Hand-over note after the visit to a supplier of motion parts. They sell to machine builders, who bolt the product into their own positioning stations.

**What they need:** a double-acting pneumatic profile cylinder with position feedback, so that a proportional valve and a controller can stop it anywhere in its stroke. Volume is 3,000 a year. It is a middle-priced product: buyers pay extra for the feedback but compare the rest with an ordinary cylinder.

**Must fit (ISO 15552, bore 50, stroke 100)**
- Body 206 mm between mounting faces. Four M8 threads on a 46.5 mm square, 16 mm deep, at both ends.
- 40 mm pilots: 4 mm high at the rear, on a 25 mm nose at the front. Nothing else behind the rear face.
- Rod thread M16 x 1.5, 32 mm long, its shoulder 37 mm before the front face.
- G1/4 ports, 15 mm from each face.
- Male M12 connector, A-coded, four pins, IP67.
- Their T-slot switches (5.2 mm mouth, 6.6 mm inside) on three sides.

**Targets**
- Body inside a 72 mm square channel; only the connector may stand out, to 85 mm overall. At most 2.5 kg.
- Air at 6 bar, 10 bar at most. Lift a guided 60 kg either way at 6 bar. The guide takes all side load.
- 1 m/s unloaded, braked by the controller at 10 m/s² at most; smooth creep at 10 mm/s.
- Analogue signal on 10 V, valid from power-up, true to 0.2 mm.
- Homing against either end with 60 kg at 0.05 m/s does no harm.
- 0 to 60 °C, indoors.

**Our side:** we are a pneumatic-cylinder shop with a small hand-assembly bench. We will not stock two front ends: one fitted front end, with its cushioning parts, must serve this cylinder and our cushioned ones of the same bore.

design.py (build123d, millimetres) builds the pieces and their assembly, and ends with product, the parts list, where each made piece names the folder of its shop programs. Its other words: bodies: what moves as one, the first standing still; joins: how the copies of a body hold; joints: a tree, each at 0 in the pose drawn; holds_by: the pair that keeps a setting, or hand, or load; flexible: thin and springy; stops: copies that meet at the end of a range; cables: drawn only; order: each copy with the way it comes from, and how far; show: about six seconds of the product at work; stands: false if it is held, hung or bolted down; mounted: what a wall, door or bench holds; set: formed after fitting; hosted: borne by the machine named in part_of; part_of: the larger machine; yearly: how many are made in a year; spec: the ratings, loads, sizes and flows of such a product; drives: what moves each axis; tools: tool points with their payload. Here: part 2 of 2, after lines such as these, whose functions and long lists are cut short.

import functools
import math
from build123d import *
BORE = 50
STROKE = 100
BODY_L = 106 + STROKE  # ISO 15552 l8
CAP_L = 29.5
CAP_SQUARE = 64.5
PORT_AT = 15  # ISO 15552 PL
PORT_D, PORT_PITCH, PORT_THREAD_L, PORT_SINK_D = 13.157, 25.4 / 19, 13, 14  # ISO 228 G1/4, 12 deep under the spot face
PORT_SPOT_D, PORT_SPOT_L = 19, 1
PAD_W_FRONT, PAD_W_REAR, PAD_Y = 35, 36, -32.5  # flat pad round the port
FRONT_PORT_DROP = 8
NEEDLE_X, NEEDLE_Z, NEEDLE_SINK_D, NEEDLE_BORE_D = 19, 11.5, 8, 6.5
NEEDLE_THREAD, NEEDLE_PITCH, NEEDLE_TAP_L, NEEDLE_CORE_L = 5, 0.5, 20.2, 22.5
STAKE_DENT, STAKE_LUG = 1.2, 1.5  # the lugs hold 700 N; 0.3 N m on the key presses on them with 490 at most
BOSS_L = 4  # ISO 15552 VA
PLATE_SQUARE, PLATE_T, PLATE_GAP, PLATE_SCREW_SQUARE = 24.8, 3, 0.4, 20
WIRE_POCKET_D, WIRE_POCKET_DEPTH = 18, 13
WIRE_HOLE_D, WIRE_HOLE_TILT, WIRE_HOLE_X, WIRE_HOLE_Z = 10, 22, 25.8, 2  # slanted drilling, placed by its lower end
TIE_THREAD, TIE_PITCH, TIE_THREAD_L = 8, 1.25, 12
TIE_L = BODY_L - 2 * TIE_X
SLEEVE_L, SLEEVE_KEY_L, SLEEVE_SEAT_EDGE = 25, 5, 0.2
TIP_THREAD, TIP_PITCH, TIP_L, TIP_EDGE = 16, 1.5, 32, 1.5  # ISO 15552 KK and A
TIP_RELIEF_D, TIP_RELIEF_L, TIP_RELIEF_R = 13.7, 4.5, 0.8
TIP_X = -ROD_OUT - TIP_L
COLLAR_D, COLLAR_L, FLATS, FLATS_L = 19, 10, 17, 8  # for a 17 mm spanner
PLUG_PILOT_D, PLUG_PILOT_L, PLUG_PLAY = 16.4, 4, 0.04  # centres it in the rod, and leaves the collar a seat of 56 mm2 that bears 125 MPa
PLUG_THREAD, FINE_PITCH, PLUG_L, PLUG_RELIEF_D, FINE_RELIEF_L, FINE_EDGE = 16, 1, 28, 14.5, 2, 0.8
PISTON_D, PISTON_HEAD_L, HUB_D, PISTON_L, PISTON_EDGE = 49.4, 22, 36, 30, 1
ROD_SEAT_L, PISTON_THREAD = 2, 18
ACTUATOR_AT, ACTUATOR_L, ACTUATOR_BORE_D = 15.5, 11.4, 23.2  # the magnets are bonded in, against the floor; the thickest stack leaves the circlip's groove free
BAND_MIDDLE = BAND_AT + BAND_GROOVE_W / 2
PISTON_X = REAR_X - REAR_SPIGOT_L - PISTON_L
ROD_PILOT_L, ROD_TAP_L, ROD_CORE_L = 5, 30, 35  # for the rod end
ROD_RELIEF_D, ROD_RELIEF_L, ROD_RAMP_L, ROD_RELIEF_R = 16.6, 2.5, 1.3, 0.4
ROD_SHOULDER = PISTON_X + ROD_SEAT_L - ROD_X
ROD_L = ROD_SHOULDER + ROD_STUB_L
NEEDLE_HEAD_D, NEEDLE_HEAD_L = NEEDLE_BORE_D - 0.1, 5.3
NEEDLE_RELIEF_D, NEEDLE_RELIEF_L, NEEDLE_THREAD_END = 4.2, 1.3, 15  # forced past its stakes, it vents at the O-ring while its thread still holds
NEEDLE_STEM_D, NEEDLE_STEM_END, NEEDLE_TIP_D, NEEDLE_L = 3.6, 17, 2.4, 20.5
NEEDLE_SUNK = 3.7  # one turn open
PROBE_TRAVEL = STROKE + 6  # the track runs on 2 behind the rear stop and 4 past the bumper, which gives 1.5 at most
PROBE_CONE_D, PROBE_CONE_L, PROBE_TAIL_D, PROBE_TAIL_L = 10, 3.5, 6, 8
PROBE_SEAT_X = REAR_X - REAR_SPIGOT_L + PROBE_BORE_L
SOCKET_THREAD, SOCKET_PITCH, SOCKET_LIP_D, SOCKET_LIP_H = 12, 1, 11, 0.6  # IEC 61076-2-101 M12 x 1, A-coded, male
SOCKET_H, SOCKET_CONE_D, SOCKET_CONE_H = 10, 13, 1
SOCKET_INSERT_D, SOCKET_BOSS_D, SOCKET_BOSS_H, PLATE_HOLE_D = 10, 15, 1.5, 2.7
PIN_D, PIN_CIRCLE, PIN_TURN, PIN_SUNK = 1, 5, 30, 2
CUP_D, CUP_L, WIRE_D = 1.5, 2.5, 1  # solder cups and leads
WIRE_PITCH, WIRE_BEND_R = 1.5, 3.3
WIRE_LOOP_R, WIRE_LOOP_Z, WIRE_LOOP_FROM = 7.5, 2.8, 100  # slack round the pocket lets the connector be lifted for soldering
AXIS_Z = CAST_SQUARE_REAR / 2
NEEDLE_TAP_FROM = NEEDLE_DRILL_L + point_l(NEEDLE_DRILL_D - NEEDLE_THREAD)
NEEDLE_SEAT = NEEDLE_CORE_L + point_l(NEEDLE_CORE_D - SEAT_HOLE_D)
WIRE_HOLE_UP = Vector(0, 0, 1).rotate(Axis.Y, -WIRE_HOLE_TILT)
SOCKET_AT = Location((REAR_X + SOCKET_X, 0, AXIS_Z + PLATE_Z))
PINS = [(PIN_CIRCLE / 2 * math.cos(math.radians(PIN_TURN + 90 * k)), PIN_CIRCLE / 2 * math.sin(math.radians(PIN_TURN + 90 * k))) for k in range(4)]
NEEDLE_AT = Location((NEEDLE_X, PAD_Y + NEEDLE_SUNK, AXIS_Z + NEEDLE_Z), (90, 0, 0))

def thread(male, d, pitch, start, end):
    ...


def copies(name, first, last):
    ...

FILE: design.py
def sensor_lead(pin, layer, finish):
    """One lead, from the probe's tail up the slanted drilling, round the pocket, and in and up to a pin's solder cup."""
    across, floor = (1 - layer) * WIRE_PITCH, SOCKET_AT.position - Vector(0, 0, WIRE_POCKET_DEPTH)
    tail = Vector(PROBE_SEAT_X + PROBE_TAIL_L, across, AXIS_Z - 1)
    turned = tail + Vector(0, 0, WIRE_BEND_R) + Vector(WIRE_BEND_R, 0, 0).rotate(Axis.Y, -WIRE_HOLE_TILT)
    mouth = floor + Vector(WIRE_LOOP_R + WIRE_PITCH, across, -WIRE_D)
    turns = [WIRE_LOOP_FROM + 90 * k for k in range(3 - layer)]
    loop = [["body", floor + Vector(WIRE_LOOP_R, 0, WIRE_LOOP_Z + layer * WIRE_PITCH).rotate(Axis.Z, turn), Vector(0, 1, 0).rotate(Axis.Z, turn)] for turn in turns]
    cup = SOCKET_AT.position + Vector(*PINS[pin - 1], -SOCKET_BOSS_H - CUP_L)
    inward = Vector(0, 1, 0).rotate(Axis.Z, PIN_TURN + 90 * (pin - 1))
    return {"d": WIRE_D, "finish": finish, "through": [
        ["body", tail, [1, 0, 0]], ["body", turned, WIRE_HOLE_UP], ["body", mouth, WIRE_HOLE_UP], *loop,
        ["body", cup - (inward + Vector(0, 0, 1)) * WIRE_BEND_R, inward], ["body", cup, [0, 0, 1]]]}


CONNECTOR = "M12 flange connector, A-coded, 4 pins, male, IP67, 60 V, 4 A"
FRONT, REAR, TOP, PORT_SIDE = [-1, 0, 0], [1, 0, 0], [0, 0, 1], [0, -1, 0]
AIR_BAR, MOST_BAR = 6, 10
PISTON_AREA = math.pi * BORE ** 2 / 4
PUSH, MOST_PUSH = round(PISTON_AREA * AIR_BAR / 10), round(PISTON_AREA * MOST_BAR / 10)  # newtons
REAR_BLOW = 10000  # newtons
NEEDLE_SHUT = -360 * (NEEDLE_SEAT - (NEEDLE_STEM_END + NEEDLE_L) / 2 - NEEDLE_SUNK) / NEEDLE_PITCH
NEEDLE_OPEN = 360 * (NEEDLE_SUNK - STAKE_DENT - STAKE_LUG) / NEEDLE_PITCH

product = {
    "name": "Pneumatic profile cylinder with position feedback, ISO 15552, bore 50, stroke 100",
    "yearly": 3000,
    "pieces": {
        "Front cap": {"folder": "front_cap", "material": "aluminium A356", "finish": "#8f9295 blasted aluminium", "set": True,
                      "threads": [thread(False, NEEDLE_THREAD, NEEDLE_PITCH, [NEEDLE_X, PAD_Y + NEEDLE_TAP_FROM, NEEDLE_Z], [NEEDLE_X, PAD_Y + NEEDLE_TAP_L, NEEDLE_Z]),
                                  thread(False, PORT_D, PORT_PITCH, [PORT_AT, PAD_Y + PORT_SPOT_L, -FRONT_PORT_DROP], [PORT_AT, PAD_Y + PORT_THREAD_L, -FRONT_PORT_DROP])]},
        "Barrel": {"folder": "barrel", "material": "aluminium 6063-T6", "finish": "#d9dad5 anodised aluminium"},
        "Rear cap": {"folder": "rear_cap", "material": "aluminium 6061-T6", "finish": "#b7bcbe anodised aluminium",
                     "threads": [thread(False, PORT_D, PORT_PITCH, [CAP_L - PORT_AT, PORT_SPOT_L - CAP_SQUARE / 2, 0], [CAP_L - PORT_AT, PORT_THREAD_L - CAP_SQUARE / 2, 0])]},
        "Tie rod": {"folder": "tie_rod", "material": "steel C45", "finish": "zinc steel",
                    "threads": [thread(True, TIE_THREAD, TIE_PITCH, [x, 0, 0], [x + TIE_THREAD_L, 0, 0]) for x in (0, TIE_L - TIE_THREAD_L)]},
        "Sleeve nut": {"folder": "sleeve_nut", "material": "cold-heading steel C10C", "finish": "zinc steel",
                       "threads": [thread(False, TIE_THREAD, TIE_PITCH, [0, 0, -SLEEVE_KEY_L], [0, 0, -SLEEVE_L])]},
        "Bumper": {"folder": "bumper", "material": "TPU", "finish": "black rubber"},
        "Needle": {"folder": "needle", "material": "brass C360", "finish": "nickel",
                   "threads": [thread(True, NEEDLE_THREAD, NEEDLE_PITCH, [0, 0, -NEEDLE_HEAD_L - NEEDLE_RELIEF_L], [0, 0, -NEEDLE_THREAD_END])]},
        "Piston rod": {"folder": "piston_rod", "material": "steel C45", "finish": "chrome",
                       "threads": [thread(False, PLUG_THREAD, FINE_PITCH, [ROD_PILOT_L, 0, 0], [ROD_TAP_L, 0, 0]),
                                   thread(True, PISTON_THREAD, FINE_PITCH, [ROD_SHOULDER + ROD_RELIEF_L, 0, 0], [ROD_L, 0, 0])]},
        "Rod end": {"folder": "rod_end", "material": "stainless steel 303", "finish": "stainless steel",
                    "threads": [thread(True, TIP_THREAD, TIP_PITCH, [-TIP_L, 0, 0], [-TIP_RELIEF_L, 0, 0]),
                                thread(True, PLUG_THREAD, FINE_PITCH, [COLLAR_L + PLUG_PILOT_L + FINE_RELIEF_L, 0, 0], [COLLAR_L + PLUG_L, 0, 0])]},
        "Piston": {"folder": "piston", "material": "aluminium 6061-T6", "finish": "aluminium",
                   "threads": [thread(False, PISTON_THREAD, FINE_PITCH, [ROD_SEAT_L, 0, 0], [ACTUATOR_AT, 0, 0])]},
        "Guide band": {"folder": "guide_band", "material": "acetal (POM)", "finish": "white plastic", "flexible": True},
        "Pole ring": {"folder": "pole_ring", "material": "steel DC01", "finish": "zinc steel"},
        "Rod nut": {"bought": "ISO4035 M16x1.5", "finish": "zinc steel"},
        "Set screw": {"bought": "ISO4026 M5x8"},
        "Plate screw": {"bought": "ISO7045 M2.5x8", "finish": "zinc steel"},
        "Cap O-ring": {"bought": "ORING 45x2.5", "material": "rubber NBR"},
        "Probe O-ring": {"bought": "ORING 12x2.5", "material": "rubber NBR"},
        "Connector O-ring": {"bought": "ORING 20x1.5", "material": "rubber NBR"},
        "Needle O-ring": {"bought": "ORING 4.5x1", "material": "rubber NBR"},
        "Rod bush": {"bought": "sintered bronze bush 20 x 26 x 20", "material": "sintered bronze SINT-A50, oil-soaked", "finish": "bronze", "grams": 28.6},
        "Rod seal": {"bought": "pneumatic rod seal with wiper lip 20 x 30 x 12, self-retaining, polyurethane 94 Shore A, 16 bar", "material": "TPU", "finish": "#3f8f78 rubber", "grams": 4},
        "Piston seal": {"bought": "pneumatic piston lip seal 50 x 41 x 2.6, Z profile, double-acting, low friction, 12 bar", "material": "rubber NBR", "finish": "black rubber", "grams": 1.8},
        "Cushion seal": {"bought": "pneumatic cushioning lip ring 24 x 33 x 7", "material": "rubber NBR", "finish": "black rubber", "grams": 2.8},
        "Switch magnet": {"bought": "plastoferrite half ring magnet 47 x 30 x 5, magnetised along, north face marked", "material": "bonded ferrite", "finish": "#3a3632 plastic", "grams": 9},
        "Actuator magnet": {"bought": "ring magnet 23 x 15 x 4.5, magnetised along, neodymium N42H, north face marked", "material": "neodymium magnet", "finish": "nickel", "grams": 8},
        "Circlip": {"bought": "bore circlip DIN 472 25 x 1.2, groove 26.2 x 1.3", "material": "stainless spring steel", "finish": "stainless steel", "grams": 1.5},
        "Probe": {"bought": f"in-cylinder linear potentiometer with magnetic wiper, 12.7 tube, travel {PROBE_TRAVEL}, 5 kohm, 60 V, 20 bar", "material": "stainless steel 316",
                  "finish": "stainless steel", "grams": 55},
        # hosted: nothing goes into the machine; the nut of its sensor cable screws onto this thread
        "Connector shell": {"bought": CONNECTOR, "material": "brass, nickel plated", "finish": "nickel", "grams": 20, "hosted": True,
                            "threads": [thread(True, SOCKET_THREAD, SOCKET_PITCH, [0, 0, PLATE_T + SOCKET_CONE_H], [0, 0, PLATE_T + SOCKET_H - SOCKET_LIP_H])]},
        "Connector insert": {"bought": CONNECTOR, "material": "PA66", "finish": "black plastic", "grams": 1.2},
        "Connector pin": {"bought": CONNECTOR, "material": "brass, gold plated", "finish": "gold", "grams": 0.15},
    },
    "bodies": {
        "body": ["Barrel-1", "Front cap-1", "Rear cap-1"],
        "piston rings": ["Piston seal-1", "Guide band-1"],
        "rod": ["Piston rod-1", "Rod end-1", "Rod nut-1", "Piston-1", *copies("Switch magnet", 1, 2),
                *copies("Actuator magnet", 1, 2), "Pole ring-1", "Circlip-1"],
        "needle": ["Needle-1", "Needle O-ring-1"],
    },
    "joins": [
        ["Rod bush-1", "Front cap-1", "press"], ["Rod seal-1", "Front cap-1", "snap"], ["Bumper-1", "Front cap-1", "snap"],
        ["Circlip-1", "Piston-1", "snap"],
        # anaerobic sealant, with activator on the stainless rod end, locks both threads of the rod and keeps the rear chamber's air in its hollow
        ["Rod end-1", "Piston rod-1", "glue"], ["Piston-1", "Piston rod-1", "glue"],
        # magnet adhesive leaves the sensor's rings no float, and keeps the switch magnet's halves in their groove until the band is on
        *[[magnet, "Piston-1", "glue"] for magnet in (*copies("Actuator magnet", 1, 2), *copies("Switch magnet", 1, 2))],
        *[[magnet, "Pole ring-1", "glue"] for magnet in copies("Actuator magnet", 1, 2)],
        # removable thread locker keeps all eight nuts from turning with the mounting screws, and the small screws from shaking loose
        *[[f"Tie rod-{k}", f"Sleeve nut-{k + end}", "glue"] for end in (0, 4) for k in range(1, 5)],
        *[[screw, "Rear cap-1", "glue"] for screw in ("Set screw-1", *copies("Plate screw", 1, 4))],
    ],
    "joints": [
        # piston, rod, seal and band slide as one, and only friction keeps the rod from spinning; the two moves are listed apart
        {"name": "stroke", "type": "slide", "on": "body", "moves": "piston rings", "at": [PISTON_X + BAND_MIDDLE, 0, AXIS_Z], "axis": FRONT, "range": [0, STROKE]},
        {"name": "spin", "type": "hinge", "on": "piston rings", "moves": "rod", "at": [PISTON_X + BAND_MIDDLE, 0, AXIS_Z], "axis": FRONT, "holds_by": ["Piston seal-1", "Piston-1"]},
        # the needle opens and shuts its bleed hole and seals the cap's drilling; in this uncushioned series the user needn't set it
        {"name": "needle", "type": "screw", "on": "body", "moves": "needle", "at": NEEDLE_AT.position, "axis": PORT_SIDE, "pitch": NEEDLE_PITCH,
         "range": [NEEDLE_SHUT, NEEDLE_OPEN], "holds_by": ["Needle O-ring-1", "Front cap-1"]},
    ],
    "stops": [
        {"joint": "stroke", "at": 0, "between": ["Piston-1", "Rear cap-1"]},
        {"joint": "stroke", "at": STROKE, "between": ["Piston-1", "Bumper-1"]},
        {"joint": "needle", "at": NEEDLE_SHUT, "between": ["Needle-1", "Front cap-1"]},
        {"joint": "needle", "at": NEEDLE_OPEN, "between": ["Needle-1", "Front cap-1"]},
    ],
    # air acts on piston and seal, and pushes with these forces at 6 and 10 bar; the speed is that without load; it pulls with only 990 N and 1649 N
    "drives": [{"joint": "stroke", "by": ["Barrel-1", "Piston seal-1"], "rated": PUSH, "peak": MOST_PUSH, "speed": 1000, "brake": False}],
    "tools": [{"on": "Rod end-1", "at": [TIP_X, 0, AXIS_Z], "payload_kg": 60}],
    # Supply: the user's controller puts 10 V (60 V at most) across pins 1 and 3 of the M12 connector; the 5 kohm track draws 2 mA.
    # Sensor: the brown and blue leads reach the track's ends; the black lead takes the wiper to pin 4 and a high-impedance input. Pin 2 is free.
    # Drive: air at 0.1 to 10 bar through the two G1/4 ports. The valves and the stop circuit are the user's. There is no board, brake or fan.
    "cables": [sensor_lead(1, 0, "brown plastic"), sensor_lead(4, 1, "black plastic"), sensor_lead(3, 2, "blue plastic")],
    "order": [
        {"put": ["Front cap-1"]},
        {"put": ["Rod bush-1"], "from": FRONT, "travel": 40},
        {"put": ["Rod seal-1"], "from": FRONT, "travel": 20},
        {"put": ["Cushion seal-1"], "from": REAR, "travel": 20},
        {"put": ["Bumper-1"], "from": REAR, "travel": 15},
        {"put": ["Cap O-ring-1"], "from": REAR, "travel": 15},
        {"group": "needle", "steps": [{"put": ["Needle-1"]}, {"put": ["Needle O-ring-1"], "from": [0, 1, 0], "travel": 20}]},
        {"put": ["@needle"], "from": PORT_SIDE, "travel": 30},
        {"group": "rod", "steps": [
            {"put": ["Piston rod-1"]},
            {"put": ["Rod end-1"], "from": FRONT, "travel": 35},
            {"put": ["Piston-1"], "from": REAR, "travel": 25},
            # both actuator magnets turn north to the pole ring, and both halves of the switch magnet turn north to the piston's hub
            # a brass plug holds the actuator's rings on the floor until their adhesive has set
            {"put": ["Actuator magnet-1"], "from": REAR, "travel": 25},
            {"put": ["Pole ring-1"], "from": REAR, "travel": 25},
            {"put": ["Actuator magnet-2"], "from": REAR, "travel": 25},
            {"put": ["Circlip-1"], "from": REAR, "travel": 15},
            {"put": ["Switch magnet-1"], "from": TOP, "travel": 35},
            {"put": ["Switch magnet-2"], "from": [0, 0, -1], "travel": 35},
            {"put": ["Guide band-1"], "from": REAR, "travel": 35},
            {"put": ["Piston seal-1"], "from": REAR, "travel": 25}]},
        {"put": ["@rod"], "from": REAR, "travel": 120},
        # the tie rods stand in the front cap first, at the depth that a pin in the key sets, and clock the barrel and the rear cap before either meets its O-ring
        {"put": copies("Tie rod", 1, 4), "from": REAR, "travel": 25},
        {"put": copies("Sleeve nut", 1, 4), "from": FRONT, "travel": 35},
        {"put": ["Barrel-1"], "from": REAR, "travel": 170},
        # a pull wire draws the leads up the slanted drilling as the probe goes in; they are soldered to the connector, which is their keyed plug
        {"group": "rear", "steps": [
            {"put": ["Rear cap-1"]},
            {"put": ["Probe O-ring-1"], "from": FRONT, "travel": 15},
            {"put": ["Probe-1"], "from": FRONT, "travel": 45},
            {"put": ["Set screw-1"], "from": TOP, "travel": 35},
            {"put": ["Connector O-ring-1"], "from": TOP, "travel": 15},
            {"put": ["Connector shell-1", "Connector insert-1", *copies("Connector pin", 1, 4)], "from": TOP, "travel": 20},
            {"put": copies("Plate screw", 1, 4), "from": TOP, "travel": 25},
            {"put": ["Cap O-ring-2"], "from": FRONT, "travel": 160}]},
        {"put": ["@rear"], "from": REAR, "travel": 165},
        {"put": copies("Sleeve nut", 5, 8), "from": REAR, "travel": 35},
        {"put": ["Rod nut-1"], "from": FRONT, "travel": 30},
    ],
    "show": [
        {"move": {"stroke": STROKE}, "seconds": 1.5},
        {"move": {"stroke": 0.25 * STROKE}, "seconds": 1.2},
        {"move": {"stroke": 0.75 * STROKE}, "seconds": 1},
        {"move": {"stroke": 0.5 * STROKE}, "seconds": 0.9},
        {"move": {"stroke": 0}, "seconds": 1.4},
    ],
    "part_of": "machine with a pneumatic positioning axis",
    "stands": False,
    "mounted": ["Front cap-1"],  # four M8 screws in the sleeve nuts draw its face onto the machine; the rear face serves as well
    "spec": {
        "size": [BODY_L + BOSS_L - TIP_X, CAP_SQUARE, AXIS_Z + CAP_SQUARE / 2 + SOCKET_H],
        "grams": 1750,
        "mates": [["Front cap-1", "G1/4"], ["Rear cap-1", "G1/4"], ["Rod end-1", "M16x1.5"], ["Connector shell-1", "M12x1"], ["Sleeve nut-1", "M8"]],
        "volts": 10, "ip": 67,
        "work": [{"drive": "stroke", "by": "fluid", "out": "stroke", "travel": STROKE, "newtons": round(0.7 * PUSH), "rated": PUSH}],
        "loads": [{"in": "Barrel-1", "bar": MOST_BAR}, {"on": "Rod end-1", "newtons": MOST_PUSH, "way": REAR, "at": [TIP_X, 0, AXIS_Z]},
                  {"on": "Rod end-1", "newtons": REAR_BLOW, "way": REAR, "at": [TIP_X, 0, AXIS_Z]}],
        "flows": [
            {"of": "air", "bar": MOST_BAR, "bore": 4, "in": [PORT_AT, PAD_Y + 4, AXIS_Z - FRONT_PORT_DROP], "out": [BODY_L / 2, 0, AXIS_Z + 18]},
            {"of": "air", "bar": MOST_BAR, "bore": 3, "in": [BODY_L - PORT_AT, 4 - CAP_SQUARE / 2, AXIS_Z], "out": [PISTON_X + PISTON_L - 4, 0, AXIS_Z + 21.5]},
        ],
    },
}
